**Kick-off: cordless robotic pool cleaner**

A brand that sells pool equipment online wants a cordless robotic cleaner for families whose present one trails a cable or hose. It goes straight to the door as a single parcel, and the owner looks after it. A leaking or bent unit comes back at our expense. It is a mid-priced product: cost matters, but not ahead of reliability. Plan for 40,000 a year.

What it must do:
- Clean the floor, walls and waterline of pools up to 2 m deep, travelling at 0.15 m/s or more and turning on the spot.
- Pump about 15 m³/h with a clean filter, hold back particles of 0.2 mm and larger, and store 1.5 litres of debris or 1 kg of wet sand.
- Run for up to 2.5 hours on a charge. Our existing charger gives 28 V at 2.3 A.
- Live in chlorinated water and full sun, with its electrical parts sealed to IP68.

Limits:
- No more than 480 x 430 x 280 mm and 10 kg dry.
- Owners will haul it out full of water. The handle must take 150 N, and the water must drain by itself.
- The 5.6 mm child's finger probe must not pass the water outlet, and nothing may run out of the water.
- It must survive a 0.8 m drop in its carton without a leak.
- Owners must be able to change the filter, the battery and whatever wears, using ordinary hand tools.

The maker is a moulder of plastic appliances with a screwdriver assembly line. Its metalwork stops at bar that is cut, drilled and tapped. The line has no station for setting or adjusting, so nothing may need it.

**Design reasoning**

## What the water, the wall and the lift ask for

At 2 m the water presses on every dry space with 20 kPa. On a wall, the only thing holding the robot up is friction, so its weight in water must be a few newtons. Hauled out full, it pulls 150 N through the handle. A run of 2.5 h sets the energy: at an average of 65 W that is 163 Wh.

I take a lithium-ion pack of 21.6 V and 7.8 Ah, which is 168 Wh and 1.2 kg.

## Two tracks, two rollers, three motors

| Choice | Taken | Alternative | Why it loses |
|---|---|---|---|
| Running gear | a track on each side, driven at the front | four driven wheels | the rear axle lies 317 mm back, outside the dry box: two more motors and two more shaft seals |
| Brush drive | from the front wheels and tracks | a brush motor of its own | a fourth motor and a fourth shaft seal |
| Pump | behind the filter, sucking from the whole hull | a sealed duct from filter to pump | the owner would break and remake its joint at every emptying |
| Dry space | one box for motors and board | a pod for each motor | the same three shaft seals, plus sealed leads between pods |

Different track speeds steer it, and opposite ones turn it on the spot. Each roller is therefore split into two halves on a common 8 mm rod.

## Nearly weightless, heavier at the tail

The dry box and four foam floats carry much of the mass. A stainless bar of 204 x 20 x 10 mm (0.32 kg) sits near the rear axle, so the nose rises first at a wall. I estimate 4 N left in water.

The upward jet presses the robot on to the wall: 1,000 x 0.0042 m³/s x 1.4 m/s = 6 N. Jet alone, 4 N of weight needs a friction coefficient of 0.7. Suction under the intake helps by an amount I can't yet state. Handle, brow, battery bay and brush cores have vents, because trapped air would upset this balance.

## From 120 rpm to track and brush

A gearmotor turns at 120 rpm and gives 0.6 N m, 1.2 at its peak. Its 12-tooth pinion drives a 52-tooth ring inside the front wheel, so the wheel turns at 27.7 rpm with 2.3 N m after losses. One turn moves 42 track ribs at 9.5 mm, which gives 0.18 m/s.

A second pinion in the same ring turns the front brush at 120 rpm. Its tips run at 0.49 m/s, well above travel speed, so they scrub. The track turns the rear brush only 1.75 times as fast as the front wheel. Its tips move at 0.21 m/s, so it mostly rolls and sweeps.

I allow 0.3 N m for each brush half. At the wheel that is 0.3 x 4.33 + 0.3 x 1.75 = 1.8 N m of the 2.3 available. The other 0.5 N m gives each track about 8 N of pull for travel.

Peak tooth force is 1.2 N m / 12 mm = 100 N. A plain bush carries the shaft next to the pinion. The axles are fixed. The track is moulded about 1% short, so it needs no tensioner and no setting.

## Pump, filter and a hull under suction

The impeller is 61 mm across with about 40 mm of pitch at the tip. At 45 turns a second, without slip, it would move at most 1.8 m/s x 27.7 cm² = 18 m³/h. The target of 15 leaves at most 17% for slip. The motor takes about 45 W.

Because the pump draws from the hull, the chassis's hoods and shelves come within 0.2 mm of the shell. I estimate that a fifth of the flow still leaks in past the intake. That is the price of a basket that simply lifts out.

The basket holds 1.67 litres. Its 150 micron mesh has 335 cm² of windows, so the four fifths of the flow that reach it pass at about 0.1 m/s. Suction pushes the basket's walls outward, so its lid has a 12 mm fence along each long side to hold them.

Four louvres, with five vanes below them, guard the outlet. Standing free, the middle vane, 1.4 mm thick and 62 mm long, would bend aside by about 0.4 mm for each newton: 3 N would open its 4.5 mm gap to 5.7 mm and let a child's finger reach the impeller. Three braces therefore tie vanes and louvres to each other and to the outlet's ring. They leave about 15 mm free, a quarter of the length, so the same push bends a vane some 4³ = 64 times less. They take about 8% of the outlet's open area.

## One dry box

At 2 m the lid carries 20 kPa x 0.223 x 0.142 m = 630 N. Ribs stiffen it, and one cross rib lands on struts from the box floor. Fourteen screws close it on a gasket squeezed from 2.8 to 2.2 mm. The struts help only against outside pressure, so the leak test must press from outside.

## Lifting it out

A 45° pull on the handle passes 18 mm from the middle of the four screws between shell and chassis. The worst screw takes about 50 N, or 50 / (3.5 x 2.5) = 5.7 MPa on the shell's wall. A straight pull passes 175 mm from that middle: 150 / 4 + 150 x 175 / (4 x 45) = 183 N, or 21 MPa, where ASA yields at about 45. Six screws hold the cowl. If a straight 150 N pull pivots the cowl about its rear pair, the front pair, inside the handle's legs, takes 150 x 179 / 149 / 2 = 90 N each, or 1.2 MPa of shear over 7 mm of full thread, where PC-ABS bears about 30.

Water leaves through six 22 x 14 mm openings under a rubber flap.

## Materials and moulds

At 40,000 a year nearly everything is moulded.

| Pieces | Material | Process and what it asks |
|---|---|---|
| Shell, tail, side covers, inlays, outlet cover | ASA, for sun | injection; shell and tail are split, then welded |
| Cowl, handle liner, motor box, box lid | PC-ABS, for toughness | injection; the liner closes a hollow handle |
| Chassis, brush cores, pump duct, battery plate | ABS | injection; 0.7° draft |
| Lid, its cap and cap base, window | PC | injection |
| Wheels, pinions, adapters, core plugs, collar washers | acetal, runs wet without grease | injection |
| Wheel, drive and brush bushes | HDPE, against acetal or steel | injection |
| Impeller, wheel discs | PA6-GF30, for stiffness | injection |
| Tracks, brush sleeves | EPDM | compression; the sleeves' mould opens in four segments |
| Button, gasket | silicone | compression |
| Skirt | TPE | injection |
| Basket, its lid, flap bar | PP | injection; basket over die-cut PP mesh |
| Floats | closed-cell foam | foamed in a shut mould |
| Inlet flap; drain flap; battery pad | silicone; EPDM; foam | die cut |
| Brush rods; trim weight | stainless 316 | cut, drilled and tapped; sawn and drilled |
| Main board | FR4 | four layers |

Motors, battery, seals, sonar, switch, connectors and stainless screws are bought.

## Leads, assembly and opening it again

Motor leads stay inside the box. The battery lead enters through an M12 gland. The sonar, button and charge leads plug into three M8 sockets on the lid. A controller on the board charges the pack from the 28 V charger.

1. Fit the gearmotors and board in the box and the pump motor in its lid, close and test it, then add impeller, duct and top float.
2. Screw the box into the chassis and fit the brushes.
3. Plug in the three leads and lower the body.
4. Fit pinions, wheels, tracks and side covers.
5. Add battery, outlet cover, filter and lid.

The battery comes out after six screws. The impeller comes out through the outlet. A brush is slower: the screws at both ends of its rod sit behind the side covers, and those of the front rod behind the wheels as well.

## Against the brief

| Target | Verdict |
|---|---|
| 480 x 430 x 280 mm, 10 kg | met: about 425 x 384 x 250 mm, 8.7 kg |
| 0.15 m/s, turns on the spot | speed met at rated motor speed: 0.18 m/s; turning to be tested |
| Walls and waterline | to be tested; buoyancy falls as the nose leaves the water. Without the nose float's 0.27 litres the weight is at least 4 + 2.7 = 6.7 N, which on the jet alone needs a friction coefficient of 1.1. The suction under the intake must be measured, and the jet strengthened if both together don't hold the robot |
| 15 m³/h | to be tested |
| 0.2 mm particles, 1.5 litres | volume met: 1.67 litres; particles missed: the mesh is 0.15 mm, but the leak into the hull, the 0.25 mm play round the throat and the 1.5 mm vent in the basket's lid bypass it, so fine sand returns to the pool. Before release these ways must be closed to such particles without trapping air, and the pump's flow measured with them closed. Still to be worked out: seals for the hull's gaps, a seal round the throat that lets the basket lift out, and a vent that stops sand but passes air when wet |
| 1 kg of wet sand | to be tested |
| Up to 2.5 h | to be tested: a new, full pack gives 2.6 h at 65 W, but 2.4 h if all motors stay at their rated 69 W; the average, electronics included, must stay under 168 / 2.5 = 67 W |
| 28 V, 2.3 A charger | fits on paper: the pack takes 2.35 A x 25.2 V = 59 W of the charger's 64 W; the controller's losses are to be tested |
| IP68 at 2 m | to be tested; the battery is bought as IPX8, so its protection against dust is still to be shown |
| Sun and chlorine | to be tested by ageing; grades are still to be chosen: UV-stabilised for the PC-ABS cowl and liner and all PC pieces, chlorine-resistant for the acetal |
| 150 N on the handle | screws have margin in these cases, at worst 21 of about 45 MPa; grip, pillars and shell to be tested |
| Drains by itself | to be timed |
| 5.6 mm probe | met at rest: widest gap 5.4 mm; to be tested with the probe pushed in |
| Nothing runs when dry | water contacts disable the motor bridges in hardware; to be tested |
| 0.8 m carton drop | to be tested; a pad squeezed from 3 to 2 mm keeps the battery from hammering, but the carton and its cushions have yet to be designed |
| Hand tools, no adjustment | no adjustment: met; changing brushes, tracks and seals with hand tools is to be tested |
| Mid-priced | not costed |

The model still has the open ways past the filter's mesh.

One more point is open: a pack above 100 Wh ships as fully regulated dangerous goods. The brand must tell us whether its carrier takes such a parcel to the door, and the carton must be packed and marked for it.

design.py (build123d, millimetres) builds the pieces and their assembly, and ends with product, the parts list, where each made piece names the folder of its shop programs. Its other words: bodies: what moves as one, the first standing still; joins: how the copies of a body hold; joints: a tree, each at 0 in the pose drawn; couples: gears, screws, belts and cables; rolls: how it runs on the floor; cables: drawn only; order: each copy with the way it comes from, and how far; show: about six seconds of the product at work; along: threaded on before the wire is fixed; in_place: wound, tied or threaded where it sits; yearly: how many are made in a year; spec: the ratings, loads, sizes and flows of such a product; turn: leaves its place by turning; drives: what moves each axis; tools: tool points with their payload. Part 1 of 3:

FILE: design.py
"""Cordless tracked pool cleaner. The handle end faces -y; the front axle lies at y = 0."""

from functools import cache
from math import acos, asin, cos, degrees, hypot, pi, radians, sin, sqrt, tan

from build123d import *


WALL, THICK_WALL, STOUT_WALL, RIB = 2.5, 3, 3.5, 2
DRAFT = 0.7
SEAM = PLAY = 0.3
TIGHT_SEAM = 0.1
SIDES = (1, -1)  # left, right

# Thread-forming screws for plastics: pilot, clearance hole, boss
PILOT = {2.9: 2.3, 3.5: 2.8, 4.2: 3.3}
CLEAR = {2.9: 3.3, 3: 3.4, 3.5: 4, 4: 4.4, 4.2: 4.7}
BOSS = {2.9: 6.4, 3.5: 7.6, 4.2: 8.8}

# Running gear
LENGTH = 424
FRONT_R, REAR_R = 67, 40
WHEELBASE = LENGTH - FRONT_R - REAR_R
FRONT_AXLE, REAR_AXLE = (0, FRONT_R), (WHEELBASE, REAR_R)
SPAN = hypot(WHEELBASE, FRONT_R - REAR_R)
RAKE = degrees(asin((FRONT_R - REAR_R) / SPAN))
FORWARD = 180 - RAKE
TRACK_X, TRACK_W, BAND = 134, 45, 3.5
LUGS, LUG_H, LUG_FOOT, LUG_TOP = 56, 2.5, 11, 8
RIBS, RIB_H, RIB_W, RIDGE_W = 100, 4, 2.8, 2.6  # inside the track
FRONT_COGS, REAR_COGS, COG_W, RIB_CLEAR = 42, 24, 2.6, 0.2
TRACK_SHORT = 2.5  # the track is moulded this much short at each end: fitted, it is stretched by a hundredth and pulls with 14 N
WHEEL_X, WHEEL_W, WEB_Z = 137, 39, 19
SPIGOT_D, JOURNAL_D, HUB_L, DISC_D, DISC_CUP = 25, 30, 29, 44, 16  # front wheel bearing
FLANGE_T, BUSH_FLANGE_D, LUG_W = 2, 38, 4
SHOULDER_X = WHEEL_X - PLAY - FLANGE_T
DISC_X = WHEEL_X + HUB_L + PLAY
COVER_X, COVER_H, COVER_EDGE, COVER_FLAT = 180, 12, 2, 23
COVER_NOSE = FRONT_R - COVER_EDGE - 0.3  # a land for the mould's gate
INLAY_R, INLAY_END_R, INLAY_T, INLAY_TAB = 42, 12, 2, (6, 16)
CLIPS, CLIP_W, CLIP_T, CLIP_L, CLIP_BARB = (20, 120, 220, 305), 12, 1.2, 8, 0.8  # along each edge of the inlay
COVER_SCREWS, COVER_SEAT_X = (95, 180, 265), 150  # behind the front axle, which takes a fourth
COVER_FLOOR, COVER_RIB_Y, PRY_W, PRY_DEPTH, PRY_L = COVER_H - INLAY_T - WALL, 5, 10, 1.5, 6

# Gears inside the front wheels
MODULE, RING_TEETH, PINION_TEETH, SHIFT, BACKLASH, PRESSURE = 2, 52, 12, 0.3, 0.3, 20
GEAR_W, GEAR_WEB, PINION_HUB = 13, 2.5, 4.3
GEAR_RATIO = RING_TEETH / PINION_TEETH
GEAR_CENTRES = MODULE * (RING_TEETH - PINION_TEETH) / 2
DRIVE_ANGLE, BRUSH_ANGLE = 35, 227
DRIVE_AXIS = (GEAR_CENTRES * cos(radians(DRIVE_ANGLE)), FRONT_R + GEAR_CENTRES * sin(radians(DRIVE_ANGLE)))
BRUSH_AXIS = (GEAR_CENTRES * cos(radians(BRUSH_ANGLE)), FRONT_R + GEAR_CENTRES * sin(radians(BRUSH_ANGLE)))

# Brushes
FRONT_BRUSH_R, REAR_BRUSH_R = 39, 41.1  # the floor bends each fin by more than 1 as it passes
SLEEVE_X, SLEEVE_END = 0.8, 103
FINS, FIN_ROOT, FIN_TIP = 12, 2.4, 1.4
FIN_SEGMENTS, SLIT_W, SLIT_DEPTH = 5, 1, 12
CORE_X, CORE_D, CORE_WALL, NECK_D, NECK_END = 2.4, 37, 2.2, 20, 117.4
KEYS, KEY_W, KEY_H, STRETCH = 3, 3.2, 1.2, 0.4
FLOOD_D, FLOOD_R = 4, 13  # holes that let the water into a core
HEX, STUB_D, BUSH_D, BUSH_COLLAR_D = 13, 16, 20.6, 26
ROD_D, ROD_TAP, ROD_CHAMFER = 8, 10, 0.5
ROD_END = WHEEL_X + GEAR_W + PLAY

# Chassis
FLOOR_Z, SIDE_X, RIM_X, SIDE_TOP = 14, 122, 128.3, 100
FLOOR_TOP = FLOOR_Z + STOUT_WALL
SIDE_FOOT = [(-43, 36, 10), (-20, FLOOR_Z, 10), (328, FLOOR_Z, 10), (337, 26, 10)]
SIDE_VIEW = [*SIDE_FOOT, (338, 54), (338, SIDE_TOP), (-64, SIDE_TOP), (-64, 82), (-44, 66)]  # the shell's inside trims its upper corners
RIM_VIEW = [*SIDE_FOOT, (338, 54, 10), (286, 110), (-20, 110), (-44, 66, 10)]
HULL_GAP = 0.2  # hoods, side walls and shelves come this near to the shell all round, so that the pump draws through the intake
FRONT_HOOD_R, REAR_HOOD_R, HOOD_END = FRONT_BRUSH_R + 3, REAR_BRUSH_R + 2.4, 339
HOOD_KNEE, HOOD_LIP, HOOD_RISE = -45, -63, 8  # the front hood's lip turns up to the shell
DRIVE_BUSH_D, DRIVE_COLLAR_D, DRIVE_SLOT, DRIVE_BOSS_D = 13, 17, 9, 19  # the outer bearing of a drive shaft
BAY_Y, BAY_W, BAY_L, BAY_TOP, BAY_VENTS = 88, 222, 75.6, 62, (-99, -30, 30, 99)  # battery bay
BATTERY_X, BATTERY_W, BATTERY_L, BATTERY_H = -3, 174, 74, 43  # eighteen 18650 cells in a sealed case, clear of the gland
PAD_W, PAD_L, PAD_T = 150, 50, 3
PLATE_W, PLATE_L = 232, 106
PLATE_SCREWS = [(x, BAY_Y + y) for x in (-80, 0, 80) for y in (-47, 47)]
INTAKE_Y, INTAKE_W, INTAKE_L, THROAT_TOP = 208, 150, 24, 62
SKIRT_W, SKIRT_L, SKIRT_GAPS, SKIRT_LIP = 196, 44, (9, 3), 1.2  # over the floor, ahead of the intake and behind it
SKIRT_SCREWS = [(x, INTAKE_Y + y) for x in (-88, 88) for y in (-11, 11)]
DRAIN_Y, DRAIN_W, DRAIN_L, DRAIN_PITCH, DRAINS = 253, 22, 14, 27, 6
FLAP_W, FLAP_L, FLAP_T, FLAP_Y = 172, 35, 1.5, 248
COLLAR_D, COLLAR_H, COLLAR_FLANGE_D, COLLAR_FLANGE_T = 6.4, 1.25, 11, 1.5
GUIDE_X, GUIDES, LEAD_X, LEAD_Z = 92.5, (186, 234), 106, 90  # ribs beside the basket; the charge lead lies in a slot of the last
FLAP_SCREWS = [(x, 238) for x in (-75, 0, 75)]
WEIGHT_W, WEIGHT_L, WEIGHT_T, WEIGHT_Z, WEIGHT_SCREW = 204, 20, 10, 29, (92, DRAIN_Y)
SHELL_SCREWS = [(100, 86), (190, 86)]  # (y, z), behind the tracks

# Sealed motor box
BOX_Y, BOX_W, BOX_L, BOX_R, BOX_TOP = 80.5, 223, 142, 7, 116
BOX_Z = BAY_TOP + THICK_WALL
BOX_FLOOR, BOX_LID_TOP = BOX_Z + STOUT_WALL, BOX_TOP + STOUT_WALL
BOX_FLANGE, BOX_FLANGE_T = 12.5, 4.2
GASKET_OUT, GASKET_W, GASKET_H, GROOVE_W, GROOVE_H = 1.8, 2.4, 2.8, 3.6, 2.2
BOX_SCREWS = [*((x, BOX_Y + y) for x in (-104, -52, 0, 52, 104) for y in (-79, 79)), *((x, y) for x in (-119.5, 119.5) for y in (64, 118))]
BOX_FEET = [(x, y) for x in (-84, 84) for y in (62, 117)]
BOX_DOWELS = [(x, BAY_Y) for x in (-30, 30)]
MOTOR_X, MOTOR_SEAT_T, DRIVE_MOTOR_D, DRIVE_MOTOR_L = 107.9, 4.3, 36, 82
PUMP_Z, PUMP_MOTOR_D, PUMP_MOTOR_L = 146, 50, 58
MOTOR_PCD, MOTOR_PILOT_L, SHAFT_D, SHAFT_FLAT = 28, 2.5, 8, 7
SEAL_D, SEAL_W, SEAL_BORE, SEAL_BOSS_D = 16, 5, 15.8, 20.2  # lip seal 8 x 16 x 5
STRUT_Y, STRUT_TOP, STRUTS = 54, BOX_TOP - 6, [(-70, -40), (-7, 7), (40, 70)]  # between floor and lid
GLAND, BOX_SOCKETS = (96, 98), {"panel": (74, 130), "sonar": (-74, 104), "charger": (-74, 130)}
GLAND_D, SPOT_D, SEAL_WASHER_T, SEAL_GAP = 12, 20, 1, 0.8  # M12 x 1.5, on a rubber washer
PORT_D, PORT_FLATS, PORT_FLANGE_T = 8, 13, 3  # M8 x 1 panel sockets, on rubber washers
BOARD_Y, BOARD_Z, BOARD_W, BOARD_L, BOARD_T, BOARD_R = 101, 77, 150, 88, 1.6, 3
BOARD_HOLES = [(x, y) for x in (-69, 69) for y in (-38, 38)]
BOARD_PLUGS = {"battery": (62, 0), "charger": (-62, 0), "left": (44, -37), "right": (-44, -37), "panel": (14, -33), "sonar": (-14, -33), "pump": (50, 37)}

FLOAT_Y, FLOAT_W, FLOAT_L, FLOAT_H, FLOAT_BAY_D, FLOAT_SLOPE = 48, 194, 84, 59, 110, (20, 12.5)
FLOAT_SCREWS, FLOAT_BOSS_H = [(x, y) for x in (-76, 76) for y in (34, 72)], 14
NOSE_FLOAT_SCREW, NOSE_FLOAT_Z, NOSE_FLOAT_W, NOSE_FLOAT_BACK = (70, -15), 82, 228, -4  # on the front hood
NOSE_FLOAT_STEPS = [(38, 22), (23, 42)]  # length and height
SIDE_FLOAT_X, SIDE_FLOAT_T, SIDE_FLOAT_ENDS = 144.3, 32, [(68, 46), (240, 31)]  # behind the front axle, half height

# Pump
OUTLET_Y, OUTLET_D = 120, 62
IMPELLER_Z, IMPELLER_D, IMPELLER_HUB_D, IMPELLER_HUB_L, BLADES, BLADE_T = 166, 61, 14, 18, 4, 2.2
BLADE_SECTIONS = [(5, 4.2, 3.8), (32, 19, 3.8)]  # radius, half width, half rise
DUCT_Z, DUCT_TOP, DUCT_D, DUCT_BELL, DUCT_POST_X = 160, 189.5, 63, 5, 47
VANE_T, VANE_H, BRACES = 1.4, 6, (-15, 0, 15)  # x of the braces across the outlet

# Filter basket, 1.7 litres to the brim
BASKET_Y, BASKET_Z, BASKET_TOP, BASKET_W, BASKET_L, BASKET_R, BASKET_WALL, BASKET_DRAFT = 216, 44, 168, 184, 94, 12, 2.4, 1.5
BASKET_THROAT, MOUTH_W, MOUTH_L, MOUTH_Y, FUNNEL, FUNNEL_H = 76, 146, 20, 3.5, 6, 8.5
PANE_Z, PANE_H, SHORT_PANE_H, PANE_BAR = 104, 47, 40, 6
LONG_PANE_W, SHORT_PANE_W, MESH_T, MESH_LAP = 44, 54, 0.3, 4
INLET_PEGS, INLET_PEG_D, INLET_PEG_H, INLET_PEG_Y = (-55, 0, 55), 3.2, 4, -11
BEAD_Z, BEAD_W, BEAD_H, HOOK_X, HOOK_W, HOOK_L, HOOK_T, CATCH, RIDGE_H = 146, 18, 5.5, 92.3, 30, 33, 2.4, 2, 21
FENCE_H, FENCE_LEAD_H, FENCE_LEAD = 12, 3, 1.2  # the lid's fences hold the long walls in against the pressure in the basket
FENCE_Y = BASKET_L / 2 + PLAY

# Shell. A ring is: z; y of the front panel and of the nose; x where the panel ends and where the nose begins;
# x and radius of the front corner; x of the side scoop; y where the scoop ends; x of the flank; y of the tail's corner; blend (None: round).
SHELL_RINGS = [
    (4, -17, -17, 46, 56, 131.2, 4, 131.2, 205, 131.2, 375, 0),
    (21, -46, -46, 46, 56, 131.6, 4, 131.6, 205, 131.6, 366, None),
    (50, -63, -63, 46, 56, 132.2, 4, 132.2, 205, 132.2, 352, None),
    (84, -63, -63, 46, 56, 131.8, 4, 132.2, 205, 132.2, 335, None),
    (102, -53, -53, 48, 58, 130.8, 7, 131.6, 205, 131.6, 324, 0),
    (110, -34, -48.7, 56, 69, 129, 12, 130.7, 205, 130.7, 318, 4),
    (127, -31, -39.5, 65, 74, 128, 30, 127, 203, 126, 307, 2),
    (136, -29.5, -35.5, 68, 76, 113, 28, 113, 210, 122.3, 301.5, 12),
    (170, -24, -23, 70, 80, 105, 25, 107.5, 190, 110, 283, 10),
    (186.5, -10, 20, 50, 76, 100.5, 12, 101.5, 179, 103, 272.5, 14),
    (188, 26, 36, 36, 52, 66, 4, 66, 150, 66, 230, 0),
]
TAIL_R, TAIL_FLAT, TAIL_Y, TAIL_SLOPE = 22, 45, 377, 0.5  # the tail's middle is y = 377 - z / 2
SKIRT_X, SKIRT_Z, CHEEK_END, NOTCH_R, NOTCH_Z, NOTCH_END = 132.1, 80, -32, 57, 97, 86
ARCH_X, ARCH_Z, ARCH_R, CHEEK_BACK = 104, 83, 8, -45
COWL_SEAM = [(-70, 171), (126, 152), (134, 156), (163, 180)]
LID_SEAM = [COWL_SEAM[-1], (241, 155), (330, 155)]
LID_Y = COWL_SEAM[-1][0]
TAIL_SEAM, TAIL_LAP = [(320, 70), (262, 164)], 4  # a stepped weld joint where the flanks turn into the tail
WINDOW_W, WINDOW_H, WINDOW_R, WINDOW_Z, WINDOW_Y, WINDOW_T = 95, 35, 7, 138.5, -35, 2
SONAR_SCREW_X, SONAR_BOSS = 38, 9
BROW_Z = SHELL_RINGS[-1][0]
BROW_END, COWL_SCREW, EAR_SCREW, EAR_Z = 59, (58, 52), (83, 149), 184
BROW_VENT, BROW_VENT_D = (0, 49), 5
LEG_SCREW, LEG_Z, LEG_EAR = (87, 0), 208, (75, 12)  # a pillar in each leg of the handle, on an ear (inner x, rear y) across the shell's corner
BRACE_Z, BRACE_RUN = 130, 30  # the ear's braces run out down the walls
PILLARS, PILLAR_D, PILLAR_BORE, PILLAR_CUP = [(EAR_SCREW, 158, EAR_Z), (LEG_SCREW, 152, LEG_Z)], 13.4, 8.6, 2  # place, foot, seat
SOCKET_Z, SOCKET_D = 118, 12  # charge socket in the tail

# Cowl. A ring is: y of its front in the middle; its front corner (x, y, z) and radius; three points along the side; blend.
DECK_Z = 202
COWL_RINGS = [
    (-22, (110, -22, 140), 25, (112, 45, 140), (113, 105, 140), (112, 165, 140), 0),
    (-23, (100, -21, 192), 26, (105, 45, 184), (108, 105, 172), (108.5, 165, 164), 24),
    (-48, (92, -45, 221), 32, (101, 45, 204), (105, 105, 187), (107, 165, 172), 2),
    (-42, (88, -39, 238), 32, (98.5, 45, 213), (103.5, 105, 195), (106, 165, 178), 2),
    (-35, (85, -31, 247.5), 26, (92, 45, 220.5), (91, 105, 207.5), (90, 165, 200), 5),
    (-20, (78, -18, 242), 14, (81, 45, 220.5), (79, 105, 208), (77, 165, DECK_Z), 4),
    (-16, (77, -14, DECK_Z), 13, (76.5, 45, DECK_Z), (64, 105, DECK_Z), (62, 165, DECK_Z), 14),
    (-8, (71, -6, DECK_Z), 9, (58, 45, DECK_Z), (52, 105, DECK_Z), (52, 165, DECK_Z), 0),
]
GRIP_X, GRIP_TOP_X, GRIP_Z, GRIP_R, DECK_Y = 81, 76, 215.5, 18, 42
APRON = [(16, BROW_Z + 1), (DECK_Y, DECK_Z - 0.4)]  # the deck runs down to the brow
LEG_SEAM = [(-5, 160), (-12, 200), (-28, 222)]  # the arc between cowl and liner, from the side
LINER_HEM, LINER_TOP = [(-4, 164), (DECK_Y, 195)], [(-9, DECK_Z - 0.1), (DECK_Y, DECK_Z - 0.6)]  # its edges beside the brow
LINER_RIBS, LINER_WEB = (20, 56), (94.3, -9, 200)  # x of the ribs; outer rear corner of the web in each leg
HANDLE_VENT, HANDLE_VENT_D = (70, -21), 3
GRILLE_W, GRILLE_L, GRILLE_R, GRILLE_T, GRILLE_SINK, GRILLE_SCREW_X, LOUVRES, LOUVRE_H = 86, 70, 13, 3.6, 1, 39, 4, 8.6
LOUVRE_PITCH, GRILLE_BEVEL = OUTLET_D / (LOUVRES + 1), 4
BUTTON_Y, BUTTON_W, BUTTON_L, BUTTON_H = 72, 38, 14, 2.5
SWITCH_SCREW_X, SWITCH_TOP, SWITCH_EAR, RIM_SQUEEZE = 27, 198, 190, 0.3
CONTACT = (36, 63)
LIP_X, LIP_Z = 57, 182  # where the lid's front hooks catch

# Lid. A ring is: x of the side, y of the tail's corner, z at the front seam, fall toward the tail, corner radius, blend.
LID_RINGS = [(118.4, 296, 146, 0, 22, 0), (110, 283, 168, 0, 22, 6), (92, 272, 200.5, 13, 22, 9), (60, 252, DECK_Z, 13, 14, 0)]
CAP_Y, CAP_Z, CAP_W, CAP_L, CAP_R, CAP_H = 268, 196, 94, 24, 7, 16
BASE_H, BASE_FLARE = 8, 4.5  # the base under the cap widens upward, and is the lid's grip
LID_RIBS = [(185, 99, 105.6, 167), (250, 102, 112.9, 149)]  # y, inner and outer x, lower end
LATCH_Y, LATCH_W, LATCH_T, LATCH_SLIT, LATCH_CATCH, LATCH_RAMP, LUG_ANGLE = 279, 28, 2, 0.8, 1.8, 6, 28  # in a thumb pocket behind the cap
LID_HOOK_W, LID_CATCH, VENT_Y = 16, 2.8, 169


def cut(*tools):
    """Takes the tools away from the piece that is being built."""
    add(list(tools), mode=Mode.SUBTRACT)


def join(*features):
    """Adds the features to the piece that is being built."""
    add(list(features))


def lean(height, draft=DRAFT):
    """How far a drafted wall of this height leans."""
    return abs(height) * tan(radians(draft))


def post(d, z0, z1, at=(0, 0), draft=DRAFT):
    """A round post or pin, d across at z0, that narrows by its draft toward z1."""
    on = Plane((*at, z0), x_dir=(1, 0, 0), z_dir=(0, 0, z1 - z0))
    if not draft:
        return Solid.make_cylinder(d / 2, abs(z1 - z0), on)
    return Solid.make_cone(d / 2, d / 2 - lean(z1 - z0, draft), abs(z1 - z0), on)


def tapered(outline, levels):
    """A solid through outline(inset) at each (z, inset)."""
    with BuildPart() as solid:
        loft([Pos(0, 0, z) * outline(inset) for z, inset in levels], ruled=True)
    return solid.part


def rounded_box(w, l, r, at=(0, 0)):
    """The outline of a rectangle with round corners, for any inset."""
    def outline(inset=0):
        with BuildSketch() as sketch:
            with Locations(at):
                RectangleRounded(w - 2 * inset, l - 2 * inset, max(r - inset, 0.3))
        return sketch.face()
    return outline


def block(w, l, r, z0, z1, at=(0, 0), draft=DRAFT):
    """A block with round corners, w x l at z0, that narrows by its draft toward z1."""
    return tapered(rounded_box(w, l, r, at), [(z0, 0), (z1, lean(z1 - z0, draft))])


def box(x0, x1, y0, y1, z0, z1):
    return Solid.make_box(abs(x1 - x0), abs(y1 - y0), abs(z1 - z0), Plane((min(x0, x1), min(y0, y1), min(z0, z1))))


def polygon(corners):
    """A face through (u, v) or (u, v, corner radius)."""
    with BuildSketch() as sketch:
        area = sum(a[0] * b[1] - a[1] * b[0] for a, b in zip(corners, [*corners[1:], corners[0]]))
        Polygon(*[c[:2] for c in (corners if area > 0 else corners[::-1])], align=None)
        for c in corners:
            if len(c) > 2:
                fillet(sketch.vertices().sort_by_distance((*c[:2], 0))[0], c[2])
    return sketch.face()


def across(face, x0, x1):
    """A side view (y, z) drawn out from x0 to x1."""
    return Solid.extrude(Plane.YZ.offset(x0) * face, (x1 - x0, 0, 0))


def lengthwise(face, y0, y1):
    """A front view (x, z) drawn out from y0 to y1."""
    return Solid.extrude(Plane.XZ.offset(-y0) * face, (0, y1 - y0, 0))


def turned(corners, at=(0, 0)):
    """A half section (r, z) turned about an upright axis."""
    return Pos(*at) * Solid.revolve(Plane.XZ * polygon(corners), 360, Axis.Z)


def outward(side, x, axis, turn=0):
    """The place of a piece on a cross axis (y, z): its own z points out of that side, its own x at the angle turn."""
    return Location(Plane((side * x, *axis), x_dir=(0, cos(radians(turn)), sin(radians(turn))), z_dir=(side, 0, 0)))


def mirrored(half):
    """Points of the left side, and the same on the right."""
    return [(side * p[0], *p[1:]) for side in SIDES for p in half]


def blended(points, reaches, most=0.4):
    """Bezier poles along a line of points whose corners are blended over their reach: 0 leaves a crease, None blends as far as it can. most: the share of a side that a blend may take toward a crease."""
    poles = [points[0]]
    for k, (a, b) in enumerate(zip(points, points[1:])):
        share = [0.5 if r is None else min(r / (b - a).length, most if 0 in reaches[k:k + 2] else 0.4) for r in reaches[k:k + 2]]
        start, end = a + (b - a) * share[0], b - (b - a) * share[1]
        if reaches[k] != 0:
            poles += [a, start]
        if reaches[k:k + 2] != [None, None]:
            poles += [(start + end) / 2, end]
    return poles


def sunk(rings, depth):
    """The half rings of a dome, moved inward by depth."""
    last, moved = len(rings) - 1, []
    top = (rings[-1][1] - rings[-1][0]).cross(rings[-1][-1] - rings[-1][0]).normalized()
    for i, ring in enumerate(rings):
        moved.append([])
        for j, p in enumerate(ring):
            normals = [(rings[a + 1][b + 1] - rings[a][b]).cross(rings[a + 1][b] - rings[a][b + 1]).normalized()
                       for a in (i - 1, i) for b in (j - 1, j) if 0 <= a < last and 0 <= b < len(ring) - 1]
            way = sum(normals, Vector())
            way = Vector(way.X * (0 < j < len(ring) - 1), way.Y, way.Z * (i > 0)).normalized()
            step = way * (len(normals) / sum(way.dot(n) for n in normals))
            moved[-1].append(p - (top if i == last else step) * depth)
    return moved


def skin(cage, depth):
    """The faces of a dome at that depth under its outside, and the wire of its rim. A cage gives half rings, their corner reaches and the blends between rings."""
    rings, reaches, blends = cage()
    rows = [blended(ring, reach, 0.8) for ring, reach in zip(sunk(rings, depth), reaches)]
    net = list(zip(*(blended(list(column), blends) for column in zip(*rows))))
    flip = lambda p: Vector(-p.X, p.Y, p.Z)
    net = [[flip(r[2]), (flip(r[2]) + r[2]) / 2, *r[2:-2], (flip(r[-3]) + r[-3]) / 2, *map(flip, r[-3:1:-1])] for r in net]
    spans = range(0, len(net[0]) - 1, 2)
    faces = [Face.make_bezier_surface([row[j:j + 3] for row in net[i:i + 3]]) for i in range(0, len(net) - 1, 2) for j in spans]
    rim, crown = (Wire([Edge.make_bezier(*row[j:j + 3]) for j in spans]) for row in (net[0], net[-1]))
    return [*faces, Face(crown)], rim


@cache
def dome(cage, depth=0):
    """The solid inside a skin."""
    faces, rim = skin(cage, depth)
    return Solid(Shell([*faces, Face(rim)])).fix()


def hollow_dome(cage):
    """A dome of one wall, open below."""
    (outside, rim), (inside, mouth) = skin(cage, 0), skin(cage, WALL)
    return Solid(Shell([*outside, *inside, Face(rim, [mouth])])).fix()


def tail_y(z):
    return TAIL_Y - TAIL_SLOPE * z


LID_END = tail_y(LID_SEAM[-1][1] + 1.3)  # a land for the mould's gate


def shell_cage():
    rings = []
    for z, panel, nose, panel_x, nose_x, corner_x, _, scoop, end, flank, tail, _ in SHELL_RINGS:
        middle = min(tail_y(z), tail + 12)
        plan = [(0, panel), (panel_x, panel), (nose_x, nose), (corner_x, nose), (scoop, 60), (scoop, end - 28), (flank, end), (flank, tail), (TAIL_FLAT, middle), (0, middle)]
        rings.append([Vector(x, y, z) for x, y in plan])
    return rings, [[0, max(6, (ring[2] - ring[1]) / 2), 0, ring[6], 30, 14, 0, TAIL_R, 16, 0] for ring in SHELL_RINGS], [ring[-1] for ring in SHELL_RINGS]


def cowl_cage():
    rings = []
    for k, (front, corner, _, *side, _) in enumerate(COWL_RINGS):
        x, y, z = side[-1]
        tail = y + 100 - 10 * k
        rings.append([Vector(p) for p in ((0, front, corner[2]), corner, *side, (x, tail, z), (0, tail, z))])
    return rings, [[0, ring[2], None, None, None, 8, 0] for ring in COWL_RINGS], [ring[-1] for ring in COWL_RINGS]


def lid_cage():
    rings = []
    for k, (x, tail, z, fall, _, _) in enumerate(LID_RINGS):
        nose, middle = LID_Y - 80 + 12 * k, min(tail_y(z - fall), tail + 12)
        plan = [(0, nose), (x, nose), (x, tail), (min(TAIL_FLAT, x / 2), middle), (0, middle)]
        rings.append([Vector(u, y, z - fall * (y - LID_Y) / (tail - LID_Y)) for u, y in plan])
    return rings, [[0, 10, ring[4], 16, 0] for ring in LID_RINGS], [ring[-1] for ring in LID_RINGS]


def above(line, x=150, lift=0):
    """All that lies over a line of the side view."""
    return across(polygon([*((y, z + lift) for y, z in line), (line[-1][0], 300), (line[0][0], 300)]), -x, x)


def over_shell(lift=0):
    """What the cowl and the lid take of the shell's dome; the brow between the handle's legs stays."""
    return above(COWL_SEAM + LID_SEAM[1:], lift=lift).cut(hand_hole(WALL + SEAM - lift, -80, BROW_END + lift))


def under_shell(lift=0):
    """What lies under the shell's skirt and behind its cheeks."""
    r, top, back = NOTCH_R + lift, NOTCH_Z + lift, CHEEK_END - lift
    with BuildSketch() as view:
        with BuildLine():
            low, high = (back, FRONT_R - sqrt(r * r - back * back)), (-sqrt(r * r - (top - FRONT_R) ** 2), top)
            ThreePointArc(low, (-r, FRONT_R), high)
            Polyline(high, (NOTCH_END - 16, top), (NOTCH_END, SKIRT_Z + lift), (420, SKIRT_Z + lift), (420, -20), (back, -20), low)
        make_face()
    return across(view.face(), -150, 150)


def behind_flanks(grow=0):
    """What the tail takes of the shell's dome."""
    (y0, z0), (y1, z1) = TAIL_SEAM
    return across(polygon([(y0 - grow, z0), (y1 - grow, z1), (400, z1), (400, z0)]), -150, 150)


def tail_share(grow=0):
    """The same, less the inner half of the wall along the seam, which the shell keeps as a tongue."""
    return behind_flanks(grow).cut(dome(shell_cage, WALL / 2).cut(behind_flanks(grow - TAIL_LAP)))


def brush_arch(grow=0):
    x, z = ARCH_X + grow, ARCH_Z + grow
    return lengthwise(polygon([(-x - lean(z + 10), -10), (x + lean(z + 10), -10), (x, z, ARCH_R), (-x, z, ARCH_R)]), -80, -20)


WINDOW_PLANE = Location(Plane((0, WINDOW_Y, WINDOW_Z), x_dir=(1, 0, 0), z_dir=(0, -1, 0)))
window_outline = rounded_box(WINDOW_W, WINDOW_H, WINDOW_R)


def hand_hole(inset=0, y0=-70, y1=DECK_Y):
    """The opening under the handle."""
    def arch(y):
        less = inset + lean(1, 1) * (y + 30)
        foot, x, z = GRIP_X - less, GRIP_TOP_X - less, GRIP_Z - less
        return Plane.XZ.offset(-y) * polygon([(-foot, 150), (foot, 150), (x, z, GRIP_R - less), (-x, z, GRIP_R - less)])
    with BuildPart() as opening:
        loft([arch(y0), arch(y1)], ruled=True)
    return opening.part


def leg_fronts(grow=0):
    """The overhanging fronts of the handle's legs, which belong to the liner."""
    arc = [(y + grow, z + grow) for y, z in LEG_SEAM]
    with BuildSketch() as view:
        with BuildLine():
            ThreePointArc(*arc)
            Polyline(arc[-1], (-90, arc[-1][1] + 0.8), (-90, 140), (arc[0][0], 140), arc[0])
        make_face()
    return across(view.face(), -130, 130)


def loop(r_front, r_rear, short=0):
    """The outline round both axles; x points forward from the front axle. short draws both ends in between the same two runs."""
    slant = asin((r_front - r_rear) / SPAN)
    u, v = -sin(slant), cos(slant)
    r_front, r_rear, front, rear = r_front + u * short, r_rear - u * short, -short, short - SPAN
    with BuildSketch() as sketch:
        with BuildLine():
            nose = ThreePointArc((front + u * r_front, -v * r_front), (front + r_front, 0), (front + u * r_front, v * r_front))
            tail = ThreePointArc((rear + u * r_rear, v * r_rear), (rear - r_rear, 0), (rear + u * r_rear, -v * r_rear))
            Line(nose @ 1, tail @ 0)
            Line(tail @ 1, nose @ 0)
        make_face()
    return sketch.face()


def tread(inset):
    """The outline of the fitted track."""
    return loop(FRONT_R - inset, REAR_R - inset)


def belt(inset):
    """The outline of the track as it is moulded."""
    return loop(FRONT_R - inset, REAR_R - inset, TRACK_SHORT)


def along_track(count):
    """Evenly spaced places on the middle of the track's band; x points outward."""
    inset, slant = LUG_H + BAND / 2, pi / 2 + radians(RAKE)
    span, less = SPAN - 2 * TRACK_SHORT, TRACK_SHORT * sin(radians(RAKE))
    r1, r2, straight = FRONT_R - inset - less, REAR_R - inset + less, span * cos(radians(RAKE))
    half = r1 * slant + straight + r2 * (pi - slant)
    places = []
    for k in range(count):
        s = 2 * half * k / count
        way, s = (1, s) if s <= half else (-1, 2 * half - s)
        run = min(max(s - r1 * slant, 0), straight) / straight
        turn = min(s / r1, slant) + max(s - r1 * slant - straight, 0) / r2
        r = r1 + (r2 - r1) * run
        places.append(Location((r * cos(turn) - TRACK_SHORT - span * run, way * r * sin(turn), 0), way * degrees(turn)))
    return places


def cogs(count, root, tip, width, phase=0):
    """The outline of a wheel with straight cogs, for any inset."""
    def outline(inset=0):
        r, top, foot, head = root - inset, tip - inset, width / 2 + 0.3 - inset, width / 2 - 0.3 - inset
        edges = []
        for k in range(count):
            at = lambda radius, half, step=0: Vector(sqrt(radius ** 2 - half ** 2), half).rotate(Axis.Z, (k + step + phase) * 360 / count)
            corners = [at(r, -foot), at(top, -head), at(top, head), at(r, foot)]
            edges += [*map(Edge.make_line, corners, corners[1:]), Edge.make_three_point_arc(corners[-1], at(r, 0, 0.5), at(r, -foot, 1))]
        return Face(Wire(edges))
    return outline


def involute(teeth, root, tip, thicker):
    """The outline of involute teeth with one tooth on +x, for any inset. It serves as the gaps of a ring gear too."""
    pitch, angle = MODULE * teeth / 2, radians(PRESSURE)
    base, inv = pitch * cos(angle), lambda a: tan(a) - a

    def outline(inset=0):
        thickness = MODULE * (pi / 2 + 2 * SHIFT * tan(angle)) + thicker - 2 * inset / cos(angle)
        half = lambda r: degrees(thickness / (2 * pitch) + inv(angle) - inv(acos(min(base / r, 1))))
        low, high, edges = root - inset, tip - inset, []
        start = max(base, low)
        for k in range(teeth):
            at = lambda r, way, step=0: Vector(r, 0).rotate(Axis.Z, (k + step) * 360 / teeth + way * half(r))
            for way in (-1, 1):
                edges.append(Edge.make_three_point_arc(*(at(r, way) for r in (start, (start + high) / 2, high)[::-way])))
                if low < start:
                    edges.append(Edge.make_line(*(at(r, way) for r in (low, start)[::-way])))
            edges += [Edge.make_line(at(high, -1), at(high, 1)), Edge.make_line(at(low, 1), at(low, -1, 1))]
        return Face(Wire(edges))
    return outline


def hexagon(flats):
    def outline(inset=0):
        with BuildSketch() as sketch:
            RegularPolygon(flats / 2 - inset, 6, major_radius=False)
        return sketch.face()
    return outline


def drafted(outline, z0, z1):
    """The outline at z0, narrowing by the draft toward z1."""
    return tapered(outline, [(z0, 0), (z1, lean(z1 - z0))])


def tube(outside, bore, z0, z1, at=(0, 0)):
    """A tube whose wall thins by its draft toward z1."""
    return post(outside, z0, z1, at).cut(post(bore, z0, z1, at, -DRAFT))


def rib(x0, x1, y0, y1, z0, z1):
    """A rib that thins by its draft toward z1."""
    def outline(inset):
        return Pos((x0 + x1) / 2, (y0 + y1) / 2) * Face.make_rect(abs(x1 - x0) - 2 * inset, abs(y1 - y0) - 2 * inset)
    return drafted(outline, z0, z1)


def pilot(screw, z0, z1, at=(0, 0)):
    """The cored hole for a thread-forming screw, entered at z0 through a lead-in."""
    r, way = PILOT[screw] / 2, 1 if z1 > z0 else -1
    return turned([(0, z0), (r + 0.5, z0), (r + 0.08, z0 + way * 0.5), (r + 0.08 - lean(z1 - z0, 0.55), z1), (0, z1)], at)


def hole(d, z0, z1, at=(0, 0)):
    return post(d, z0, z1, at, 0)


def d_bore(z0, z1):
    """The seat of an 8 mm motor shaft with its flat on +x, entered at z0 through a lead-in."""
    play = 0.01 + lean(z1 - z0, 0.55)
    r, flat = SHAFT_D / 2 + play, SHAFT_FLAT - SHAFT_D / 2
    seat = post(2 * r, z0, z1, draft=0.55).cut(lengthwise(polygon([(flat + play, z0), (r + 1, z0), (r + 1, z1), (flat + 0.01, z1)]), -r, r))
    return seat.fuse(Solid.make_cone(r + 0.5, r - 1, 1.5, Plane.XY.offset(z0)))


def bolt_circle():
    """The four screws in a motor's face."""
    return [(MOTOR_PCD / 2 * cos(a), MOTOR_PCD / 2 * sin(a)) for a in (pi / 4 + k * pi / 2 for k in range(4))]


# Body

def bezel_room(grow=0):
    """The room behind the window's bezel; it runs out downward."""
    tall = rounded_box(WINDOW_W, WINDOW_H + 14, WINDOW_R, (0, -7))
    return WINDOW_PLANE * Rot(-1.2, 0, 0) * tapered(tall, [(-20, -11 - grow), (-WINDOW_T - 2.8 + grow, -1 - grow)])


SOCKET_PLANE = Location(Plane((0, tail_y(SOCKET_Z), SOCKET_Z), x_dir=(1, 0, 0), z_dir=(0, 1, TAIL_SLOPE)))


def seam_z(y):
    """The height of the shell's edge under the cowl."""
    return next(z0 + (z1 - z0) * (y - y0) / (y1 - y0) for (y0, z0), (y1, z1) in zip(COWL_SEAM, COWL_SEAM[1:]) if y <= y1)


def make_shell(drilled=True):
    within = dome(shell_cage, WALL / 2)
    ear = lambda x, y0, y1, t: across(polygon([(y0, seam_z(y0) - t), (y1, seam_z(y1) - t), (y1, seam_z(y1) + 1), (y0, seam_z(y0) + 1)]), x, 120)
    (ear_x, ear_y), ((leg_x, leg_y), leg_foot, _), (web_x, web_y) = EAR_SCREW, PILLARS[1], LEG_EAR
    with BuildPart() as shell:
        add(hollow_dome(shell_cage))
        # Bezel of the sonar window, with its rebate
        add((WINDOW_PLANE * tapered(window_outline, [(-16, -13), (-1.2, -3.4), (0, -1.8)])).cut(within))
        cut(bezel_room())
        cut(WINDOW_PLANE * tapered(window_outline, [(-WINDOW_T, 0), (1, -0.1)]), WINDOW_PLANE * tapered(window_outline, [(-6, 3.1), (-1, 3)]))
        # Walls of the brush arch; ears for the cowl
        cheek = lambda y, t: Plane.XZ.offset(-y) * polygon([(ARCH_X - 0.3, 10), (ARCH_X + t, 10), (ARCH_X + t, 118), (ARCH_X - 1.5, 118)])
        arch_wall = Solid.make_loft([cheek(-70, WALL + 0.6).outer_wire(), cheek(CHEEK_BACK, WALL).outer_wire()], True) & Pos(0, 0, -2) * across(hood_line(0), -130, 130)
        run_out = Solid.make_cone(BRACE_RUN, PILLAR_D / 2 - 0.5, leg_foot - BRACE_Z, Plane((leg_x, leg_y, BRACE_Z)))
        braces = [rib(*plan, seam_z(-40), BRACE_Z).cut(run_out) for plan in ((leg_x, 120, leg_y - 1.3, leg_y + 1.3), (leg_x - 1.3, leg_x + 1.3, -40, leg_y))]
        # A web ties each front ear to the brow's edge
        web = lengthwise(polygon([(web_x + 0.3, BRACE_Z), (web_x + RIB, BRACE_Z), (web_x + WALL, seam_z(web_y)), (web_x + WALL, BROW_Z), (web_x - WALL, BROW_Z), (web_x - 0.3, seam_z(web_y) - THICK_WALL)]), -40, 40)
        web &= across(polygon([(-40, BRACE_Z), (web_y - 0.4, leg_foot + 6), (web_y + 0.6, BROW_Z), (-40, BROW_Z)]), 0, 120)
        inside = [arch_wall, ear(ear_x - 9, ear_y - 9, ear_y + 9, 4), ear(web_x + 1, -40, web_y - 1, THICK_WALL), *braces, web]
        join(*(feature & within for feature in (*inside, *(f.mirror(Plane.YZ) for f in inside))))
        cut(over_shell(), under_shell(), brush_arch(), tail_share())
        # Hollow pillars, which carry the cowl and its handle; their cups locate its bosses
        pillars = [(at, foot, seat) for half, foot, seat in PILLARS for at in mirrored([half])]
        join(*(post(PILLAR_D, seam_z(at[1]) - 2, end, at) for at, foot, seat in pillars for end in (foot, seat + PILLAR_CUP)))
        cut(*(tool for at, foot, seat in pillars for tool in (post(PILLAR_BORE, foot - 1, seat - THICK_WALL, at), post(BOSS[3.5] + 0.2, seat, seat + PILLAR_CUP, at, -10))))
        cut(*(hole(CLEAR[3.5], 175, LEG_Z + 1, at) for at in mirrored([COWL_SCREW, EAR_SCREW, LEG_SCREW])))
        # Holes for the screws into the chassis
        cut(*(outward(side, RIM_X - 2, at) * hole(CLEAR[3.5], 0, 10) for side in SIDES for at in SHELL_SCREWS))
        # The sprue is drilled out, which vents the brow under the deck
        if drilled:
            cut(hole(BROW_VENT_D, BROW_Z - WALL - 1, BROW_Z + 1, BROW_VENT))
    return shell.part


def make_tail(drilled=True):
    """Closes the shell between its flanks, with a ledge for the lid's catch and a hole for the charge socket"""
    rim_z, edge = LID_SEAM[-1][1], LATCH_Y + 0.4
    with BuildPart() as tail:
        add(hollow_dome(shell_cage))
        add(tail_share() & box(-150, 150, 200, 400, SKIRT_Z, rim_z), mode=Mode.INTERSECT)
        # The ledge's chamfer runs on up two ribs, which lead the catch in
        ledge = polygon([(edge, rim_z - THICK_WALL), (310, rim_z - THICK_WALL), (310, rim_z), (edge + 2.2, rim_z), (edge, rim_z - 2.2)])
        ramp = polygon([(edge + 1.2, rim_z - 1), (edge + LATCH_RAMP + 6, rim_z - 1), (edge + LATCH_RAMP + 3.4, rim_z + LATCH_RAMP), (edge + LATCH_RAMP + 2.2, rim_z + LATCH_RAMP)])
        add(across(ledge, -LATCH_W, LATCH_W) & dome(shell_cage, WALL / 2))
        join(*(across(ramp, -LATCH_W, LATCH_W) & rib(side * (LATCH_W / 2 - 3), side * (LATCH_W / 2 - 1), edge, 310, rim_z - 1, rim_z + LATCH_RAMP) for side in SIDES))
        if drilled:
            cut(SOCKET_PLANE * hole(SOCKET_D + PLAY, -6, 2))
    return tail.part


def make_cowl():
    within, under = dome(cowl_cage, WALL / 2), DECK_Z - WALL
    bosses = [(3.5, BROW_Z, under + 0.3, COWL_SCREW), (3.5, EAR_Z, under - 0.5, EAR_SCREW), (3.5, LEG_Z, LEG_Z + 22, LEG_SCREW),
              (2.9, SWITCH_EAR, under + 0.3, (SWITCH_SCREW_X, BUTTON_Y)), (2.9, DECK_Z - 12, 0, (GRILLE_SCREW_X, OUTLET_Y))]
    with BuildPart() as cowl:
        add(hollow_dome(cowl_cage))
        add(above(COWL_SEAM, lift=TIGHT_SEAM), mode=Mode.INTERSECT)
        cut(hand_hole(), leg_fronts())
        (y0, _), (y1, z1) = APRON
        apron = polygon([(y0, BROW_Z + TIGHT_SEAM), *APRON, (y1 + 1, z1), (y1 + 1, under + 0.3), (y1 + 0.5, under - 0.5), (y0 + 4.4, BROW_Z + TIGHT_SEAM)])
        add(across(apron, -GRIP_X, GRIP_X) & hand_hole(WALL + 0.5, 0, y1 + 2))
        # Screw bosses, the lips that the lid hooks under, and a rib that stiffens the deck behind the outlet
        join(*(post(BOSS[screw], foot, foot + 26, at, -DRAFT) & within for screw, foot, _, half in bosses for at in mirrored([half])))
        join(*(rib(x - LID_HOOK_W / 2 - 3, x + LID_HOOK_W / 2 + 3, LID_Y - WALL - SEAM, LID_Y - 0.1, under + 1, LIP_Z) for x in (LIP_X, -LIP_X)), rib(-110, 110, LID_Y - RIB - 0.5, LID_Y - 0.5, under + 1, under - 13) & within)
        cut(*(pilot(screw, foot, top, at) for screw, foot, top, half in bosses[:-1] for at in mirrored([half])))
        # Seat of the outlet cover, outlet, button and water contacts
        cut(tapered(rounded_box(GRILLE_W + 4, GRILLE_L + 1, GRILLE_R + 0.5, (0, OUTLET_Y)), [(DECK_Z - GRILLE_SINK, 0), (DECK_Z + GRILLE_SINK, -2 * GRILLE_BEVEL)]))
        cut(hole(OUTLET_D + 2 * RIB + 2 * PLAY, under - 1, DECK_Z + 1, (0, OUTLET_Y)), block(BUTTON_W + 2 * PLAY, BUTTON_L + 2 * PLAY, 5, under - 1, DECK_Z + 1, (0, BUTTON_Y), 0))
        cut(*(pilot(2.9, DECK_Z - GRILLE_SINK, DECK_Z - 13, at) for at in mirrored([(GRILLE_SCREW_X, OUTLET_Y)])), *(hole(CLEAR[3], under - 1, DECK_Z + 1, at) for at in mirrored([CONTACT])))
        # Vents, which let the air out of the handle
        cut(*(post(HANDLE_VENT_D, GRIP_Z + 10, 250, at, -DRAFT) for at in mirrored([HANDLE_VENT])))
    return cowl.part


def make_handle_liner():
    """Closes the handle from below and its legs from the front."""
    with BuildPart() as liner:
        add(leg_fronts().fuse(hand_hole(0, -70, DECK_Y - SEAM)) & above(COWL_SEAM, lift=TIGHT_SEAM))
        add(dome(cowl_cage), mode=Mode.INTERSECT)
        cut((dome(cowl_cage, WALL) & leg_fronts(2)).cut(hand_hole(0, -70, 20)), hand_hole(WALL, -80, DECK_Y + 6))
        cut(across(polygon([*LINER_HEM, (DECK_Y, 150), (LINER_HEM[0][0], 150)]), -GRIP_X - 1, GRIP_X + 1), above(LINER_TOP))
        # Ribs in the grip that stop on the cowl's rear wall, and webs in the legs that enter the cowl
        front, top, (web_x, web_y, web_z) = -50, LEG_SEAM[-1][1] - 0.2, LINER_WEB
        ribs = [Plane.XZ * rib(side * x - 1, side * x + 1, GRIP_Z - 2, top, -front, 0) for x in LINER_RIBS for side in SIDES]
        ribs += [Plane.XZ * rib(side * 60, side * web_x, web_z - 1, web_z + 1, -front, -web_y) for side in SIDES]
        room = dome(cowl_cage, WALL).fuse(dome(cowl_cage, WALL / 2) & leg_fronts(-0.5)).cut(hand_hole(WALL / 2))
        join(*(feature & room for feature in ribs))
    return liner.part


cap_outline = rounded_box(CAP_W, CAP_L, CAP_R)


def snap_arm(face, back, top, ledge, tip, width, ramp=0.1):
    """An arm that hangs from top, with a barb that reaches from its face (a y) to tip under ledge. The barb's back falls by ramp, which lets it go under a pull."""
    thin, end = lean(top - ledge) * (1 if face > back else -1), ledge - ramp - 4.4
    section = polygon([(back, top), (face - thin, top), (face, ledge), (tip, ledge - ramp), (tip, ledge - ramp - 0.7), (face, end), (back + thin * 1.2, end)])
    return across(section, -width, width) & rib(-width / 2, width / 2, face - 10, face + 10, top, end)


def thumb_pocket(grow=0):
    """The notch in the lid's tail, down to the barb of its catch."""
    return rib(-LATCH_W / 2 - LATCH_SLIT - grow, LATCH_W / 2 + LATCH_SLIT + grow, LATCH_Y - 0.4 - grow, 320, CAP_Z - BASE_H, LID_SEAM[-1][1] - THICK_WALL - PLAY)


def make_lid():
    within, rim_z, land = dome(lid_cage, WALL / 2), LID_SEAM[-1][1], CAP_Z - BASE_H
    with BuildPart() as lid:
        add(hollow_dome(lid_cage))
        add(above([(LID_Y + SEAM, LID_SEAM[0][1]), *LID_SEAM[1:-1], (LID_END, rim_z)]), mode=Mode.INTERSECT)
        # Land and tongue for the cap's base
        rim = tapered(cap_outline, [(land - 12, BASE_FLARE - 0.2), (land, BASE_FLARE)]).fuse(tapered(cap_outline, [(land, BASE_FLARE + 2.2), (land + 1.5, BASE_FLARE + 2.3)]))
        add((Pos(0, CAP_Y) * rim.cut(tapered(cap_outline, [(land - 13, BASE_FLARE + 3.8), (land + 2, BASE_FLARE + 3.5)]))).cut(within))
        # Cheeks of the thumb pocket. They end in lugs before the tail's ledge, which keep the front hooks in
        lug = lambda z: (LATCH_Y + (z - rim_z + 2.2) * tan(radians(LUG_ANGLE)), z)
        cheek = polygon([(LATCH_Y - 6.4, land), (LATCH_Y - 6, rim_z - 8), lug(rim_z - 8), lug(rim_z + TIGHT_SEAM), (310, rim_z + TIGHT_SEAM), (310, land)])
        inner, foot = LATCH_W / 2 + LATCH_SLIT + 0.2, rim_z - 9
        add((across(cheek, -LATCH_W, LATCH_W) & rib(-inner - WALL, inner + WALL, 260, 320, land, foot) & within).cut(rib(-inner, inner, 260, LATCH_Y + 0.6, foot, land)))
        cut(thumb_pocket(), hole(2, DECK_Z - 6, DECK_Z + 1, (0, VENT_Y)))
        # The catch, which a thumb presses free with 10 N; hooks at the front, which swing out; ribs that centre it
        latch = snap_arm(LATCH_Y, LATCH_Y - LATCH_T, land, rim_z - THICK_WALL - 0.2, LATCH_Y + 0.4 + LATCH_CATCH, LATCH_W)
        hook = snap_arm(LID_Y + SEAM, LID_Y + SEAM + THICK_WALL, DECK_Z - 1.2, LIP_Z - 0.1, LID_Y - 0.1 - LID_CATCH, LID_HOOK_W)
        join(latch & within, *(Pos(x, 0) * hook for x in (LIP_X, -LIP_X)))
        join(*(rib(side * x0, side * x1, y - 1.3, y + 1.3, 190, z) & within for y, x0, x1, z in LID_RIBS for side in SIDES))
    return lid.part


def make_cap_base():
    """It overhangs the lid all round, for the fingertips; its tongue takes the clear cap."""
    with BuildPart() as base:
        join(tapered(cap_outline, [(0, 0), (-1, 0.05), (1.5 - BASE_H, BASE_FLARE - 0.1), (-BASE_H, BASE_FLARE)]), tapered(cap_outline, [(0, 2.2), (2, 2.3)]))
        cut(tapered(cap_outline, [(2, 3.4), (-2, 3.5), (2 - BASE_H, BASE_FLARE + 2), (-BASE_H, BASE_FLARE + 2.1)]))
    return base.part


def make_lid_cap():
    with BuildPart() as cap:
        add(tapered(cap_outline, [(0, 0), (2.5, 0.1), (CAP_H - 2, 3.8), (CAP_H, 5.8)]))
        cut(tapered(cap_outline, [(0, 2), (2.5, 2.1), (CAP_H - 2.2, 5.8)]))
    return cap.part


def make_window():
    """The sonar is screwed to its back."""
    with BuildPart() as window:
        extrude(window_outline(0.15), amount=-WINDOW_T, dir=(0, 0, 1))
        join(*(post(BOSS[2.9], -WINDOW_T, -WINDOW_T - SONAR_BOSS, at) for at in mirrored([(SONAR_SCREW_X, 0)])))
        cut(*(pilot(2.9, -WINDOW_T - SONAR_BOSS, -WINDOW_T, at) for at in mirrored([(SONAR_SCREW_X, 0)])))
    return window.part


GRILLE_SEAT = 1.4


def make_outlet_cover():
    low = GRILLE_T - LOUVRE_H
    foot = low - VANE_H
    with BuildPart() as cover:
        add(tapered(rounded_box(GRILLE_W, GRILLE_L, GRILLE_R), [(0, 0), (GRILLE_T - 1.6, 0.04), (GRILLE_T - 0.5, 0.9), (GRILLE_T, 2.8)]))
        add(post(OUTLET_D + 2 * RIB, 0, foot))
        cut(post(OUTLET_D - 0.2, GRILLE_T + 1, low), post(OUTLET_D - 0.2 - 2 * lean(LOUVRE_H + 1), low, foot, draft=-DRAFT))
        for k in range(LOUVRES):
            y = (k - (LOUVRES - 1) / 2) * LOUVRE_PITCH
            add(rib(-40, 40, y - RIB / 2, y + RIB / 2, low, GRILLE_T) & hole(OUTLET_D + 1, low, GRILLE_T))
        for k in range(LOUVRES + 1):
            y = (k - LOUVRES / 2) * LOUVRE_PITCH
            add(rib(-40, 40, y - VANE_T / 2, y + VANE_T / 2, low, foot) & hole(OUTLET_D + 1, foot, low))
        # Braces tie louvres and vanes to each other and to the ring, so that a finger can't bend them aside
        join(*(rib(x - VANE_T / 2, x + VANE_T / 2, -40, 40, low, end) & hole(OUTLET_D + 1, low, end) for x in BRACES for end in (0, foot)))
        cut(*(block(14, 6.6, 3.2, GRILLE_SEAT, GRILLE_T + 1, (side * (GRILLE_SCREW_X + 3.7), 0), -2) for side in SIDES))
        cut(*(hole(CLEAR[2.9], -1, GRILLE_T, at) for at in mirrored([(GRILLE_SCREW_X, 0)])))
    return cover.part

def make_button():
    """A silicone key that glows over the switch's lamp; its rim is clamped under the deck."""
    rim, top = DECK_Z - WALL - SWITCH_TOP + RIM_SQUEEZE, DECK_Z + BUTTON_H - SWITCH_TOP
    outline = rounded_box(BUTTON_W, BUTTON_L, 4.7)
    with BuildPart() as button:
        add(block(BUTTON_W + 6, BUTTON_L + 6, 6, 0, rim))
        add(tapered(outline, [(rim, 0), (top - 0.6, 0.1), (top, 0.7)]))
        cut(tapered(outline, [(0, 1.5), (top - 1.8, 1.7)]))
        add(post(3.4, top - 1.7, 0.5))
    return button.part


def cover_pillars():
    """Where each hollow pillar of a side cover stands, and the z of its foot."""
    return [((0, 0), DISC_X - DISC_CUP + WALL - COVER_X), *(((-x, 0), COVER_SEAT_X - COVER_X) for x in COVER_SCREWS)]


def make_side_cover():
    def crown(wall):
        """A quarter of an ellipse from the edge to the flat face."""
        turns = [k * pi / 12 for k in range(7)]
        with BuildPart() as solid:
            loft([Pos(0, 0, (COVER_H - wall) * sin(t)) * tread(COVER_FLAT - (COVER_FLAT - COVER_EDGE - wall) * cos(t) + 0.4 * sin(t)) for t in turns])
        return solid.part

    pocket, inside, tab = COVER_H - INLAY_T, COVER_H - STOUT_WALL + 0.5, INLAY_R - 1 + INLAY_TAB[0] / 2
    with BuildPart() as cover:
        add(crown(0))
        cut(crown(STOUT_WALL))
        # A full wall under the inlay, and ribs that tie the pillars to the rim
        join(tapered(lambda inset: loop(INLAY_R - inset, INLAY_END_R - inset), [(inside, -2.5), (COVER_FLOOR, -2)]), block(2 * PRY_L + 4, PRY_W + 4, 2, inside, COVER_FLOOR - 1, (tab, 0)))
        ribs = [*(rib(x - RIB / 2, x + RIB / 2, -FRONT_R, FRONT_R, inside, PLAY) for (x, _), _ in cover_pillars()),
                *(rib(-SPAN - REAR_R, FRONT_R, y - RIB / 2, y + RIB / 2, inside, PLAY) for y in (COVER_RIB_Y, -COVER_RIB_Y))]
        within = crown(STOUT_WALL / 2)
        join(*(feature & within for feature in ribs))
        extrude(Pos(0, 0, pocket) * inlay_outline(-0.2), amount=2, dir=(0, 0, 1), mode=Mode.SUBTRACT)
        cut(box(COVER_NOSE, FRONT_R, -20, 20, -1, COVER_H))
        # A notch that leads a blade under the inlay's tab
        cut(lengthwise(polygon([(tab - PRY_L, pocket), (tab - PRY_L + 1, pocket - PRY_DEPTH), (tab + 0.5, pocket - PRY_DEPTH), (tab + PRY_L, COVER_H), (tab - PRY_L, COVER_H)]), -PRY_W / 2, PRY_W / 2))
        # Slots and ledges for the inlay's clips
        join(*(place * rib(-CLIP_W / 2 - 2, CLIP_W / 2 + 2, 0.35, 2.2, COVER_H - 3, pocket - CLIP_L - 0.15) for place in clip_places()))
        cut(*(place * box(-CLIP_W / 2 - 0.5, CLIP_W / 2 + 0.5, -CLIP_T - 1.2, 0.35, COVER_FLOOR - 0.5, COVER_H + 1) for place in clip_places()))
        # Hollow pillars: the first stands in the wheel's disc, the others have sockets for the chassis's posts. The inlay hides their screws
        join(*(post(14.6, pocket - 0.5, foot - 2 * (k > 0), at) for k, (at, foot) in enumerate(cover_pillars())))
        cut(*(tool for at, foot in cover_pillars() for tool in (post(9.8, COVER_H, foot + WALL, at), hole(CLEAR[4.2], foot - 1, foot + 4, at))),
            *(post(BOSS[4.2] + 0.2, foot - 2, foot, at, 5) for at, foot in cover_pillars()[1:]))
    return cover.part


def inlay_outline(inset=0):
    with BuildSketch() as sketch:
        add(loop(INLAY_R - inset, INLAY_END_R - inset))
        with Locations((INLAY_R - 1, 0)):
            RectangleRounded(INLAY_TAB[0] - 2 * inset, INLAY_TAB[1] - 2 * inset, 1 - inset)
    return sketch.face()


def clip_places():
    """On the straight edges of the inlay; y points outward."""
    slant = degrees(asin((INLAY_R - INLAY_END_R) / SPAN))
    return [Rot(0, 0, turn) * Pos(way * x, INLAY_R) for turn, way in ((slant, -1), (180 - slant, 1)) for x in CLIPS]


def make_inlay():
    """It snaps into the side cover; a blade under its tab lifts it off the cover's screws."""
    clip = snap_arm(0.22, 0.1 - CLIP_T, INLAY_T - 0.4, -CLIP_L, 0.22 + CLIP_BARB, CLIP_W, CLIP_BARB)
    with BuildPart() as inlay:
        extrude(inlay_outline(), amount=INLAY_T, dir=(0, 0, 1))
        join(*(place * clip for place in clip_places()))
    return inlay.part


def make_side_float():
    """Closed-cell foam inside the track, on the side cover's pillars"""
    (x0, y0), (x1, y1) = SIDE_FLOAT_ENDS
    outline = lambda inset: polygon([(-x0 - inset, y0 - inset, 10), (inset - x1, y1 - inset, 10), (inset - x1, inset - y1, 10), (-x0 - inset, inset - y0, 10)])
    with BuildPart() as foam:
        add(tapered(outline, [(0, 0), (SIDE_FLOAT_T, lean(SIDE_FLOAT_T, 2))]))
        cut(*(post(13, 0, SIDE_FLOAT_T, (-x, 0), -DRAFT) for x in COVER_SCREWS if x < x1))
    return foam.part


# Chassis

def hood_line(out):
    """The side view of all that lies under the floor and the two brush hoods, out from their underside."""
    (y1, z1), (y2, z2) = BRUSH_AXIS, REAR_AXLE
    r1, r2 = FRONT_HOOD_R + out * WALL, REAR_HOOD_R + out * WALL
    floor = FLOOR_Z + out * STOUT_WALL
    on = lambda y, z, r, angle: (y + r * cos(radians(angle)), z + r * sin(radians(angle)))
    front, rear = (HOOD_KNEE, z1 + sqrt(r1 ** 2 - (HOOD_KNEE - y1) ** 2)), (HOOD_END, z2 + sqrt(r2 ** 2 - (HOOD_END - y2) ** 2))
    with BuildSketch() as view:
        with BuildLine():
            ThreePointArc(front, on(y1, z1, r1, 50), on(y1, z1, r1, 2))
            Polyline(on(y1, z1, r1, 2), (y1 + r1 + 0.8, floor), (y2 - r2 - 0.8, floor), on(y2, z2, r2, 178))
            ThreePointArc(on(y2, z2, r2, 178), on(y2, z2, r2, 130), rear)
            Polyline(rear, (400, rear[1]), (400, -60), (-100, -60), (-100, front[1] + HOOD_RISE), (HOOD_LIP, front[1] + HOOD_RISE), front)
        make_face()
    return view.face()


def rim_view(inset=0):
    return polygon(RIM_VIEW) if not inset else Face(polygon(RIM_VIEW).outer_wire().offset_2d(-inset))


def keyhole(more=0):
    """The outline of a drive bush, whose key on +x fills the slot that the shaft drops in through; more lengthens the key."""
    def outline(inset=0):
        with BuildSketch() as sketch:
            Circle(DRIVE_BUSH_D / 2 - inset)
            Rectangle(SIDE_TOP - DRIVE_AXIS[1] + more - inset, DRIVE_SLOT - 2 * inset, align=(Align.MIN, Align.CENTER))
        return sketch.face()
    return outline


def cover_posts():
    """(y, z) of the side cover's screws."""
    return [(x * WHEELBASE / SPAN, FRONT_R - x * (FRONT_R - REAR_R) / SPAN) for x in COVER_SCREWS]


def bay(wall=0.0):
    return block(BAY_W + 2 * wall, BAY_L + 2 * wall, 5 + wall, FLOOR_Z + (wall > 0), BAY_TOP + wall * THICK_WALL / WALL, (0, BAY_Y))


def throat(wall=0.0):
    return block(INTAKE_W + 2 * wall, INTAKE_L + 2 * wall, 4 + wall, FLOOR_Z + (wall > 0), THROAT_TOP, (0, INTAKE_Y))
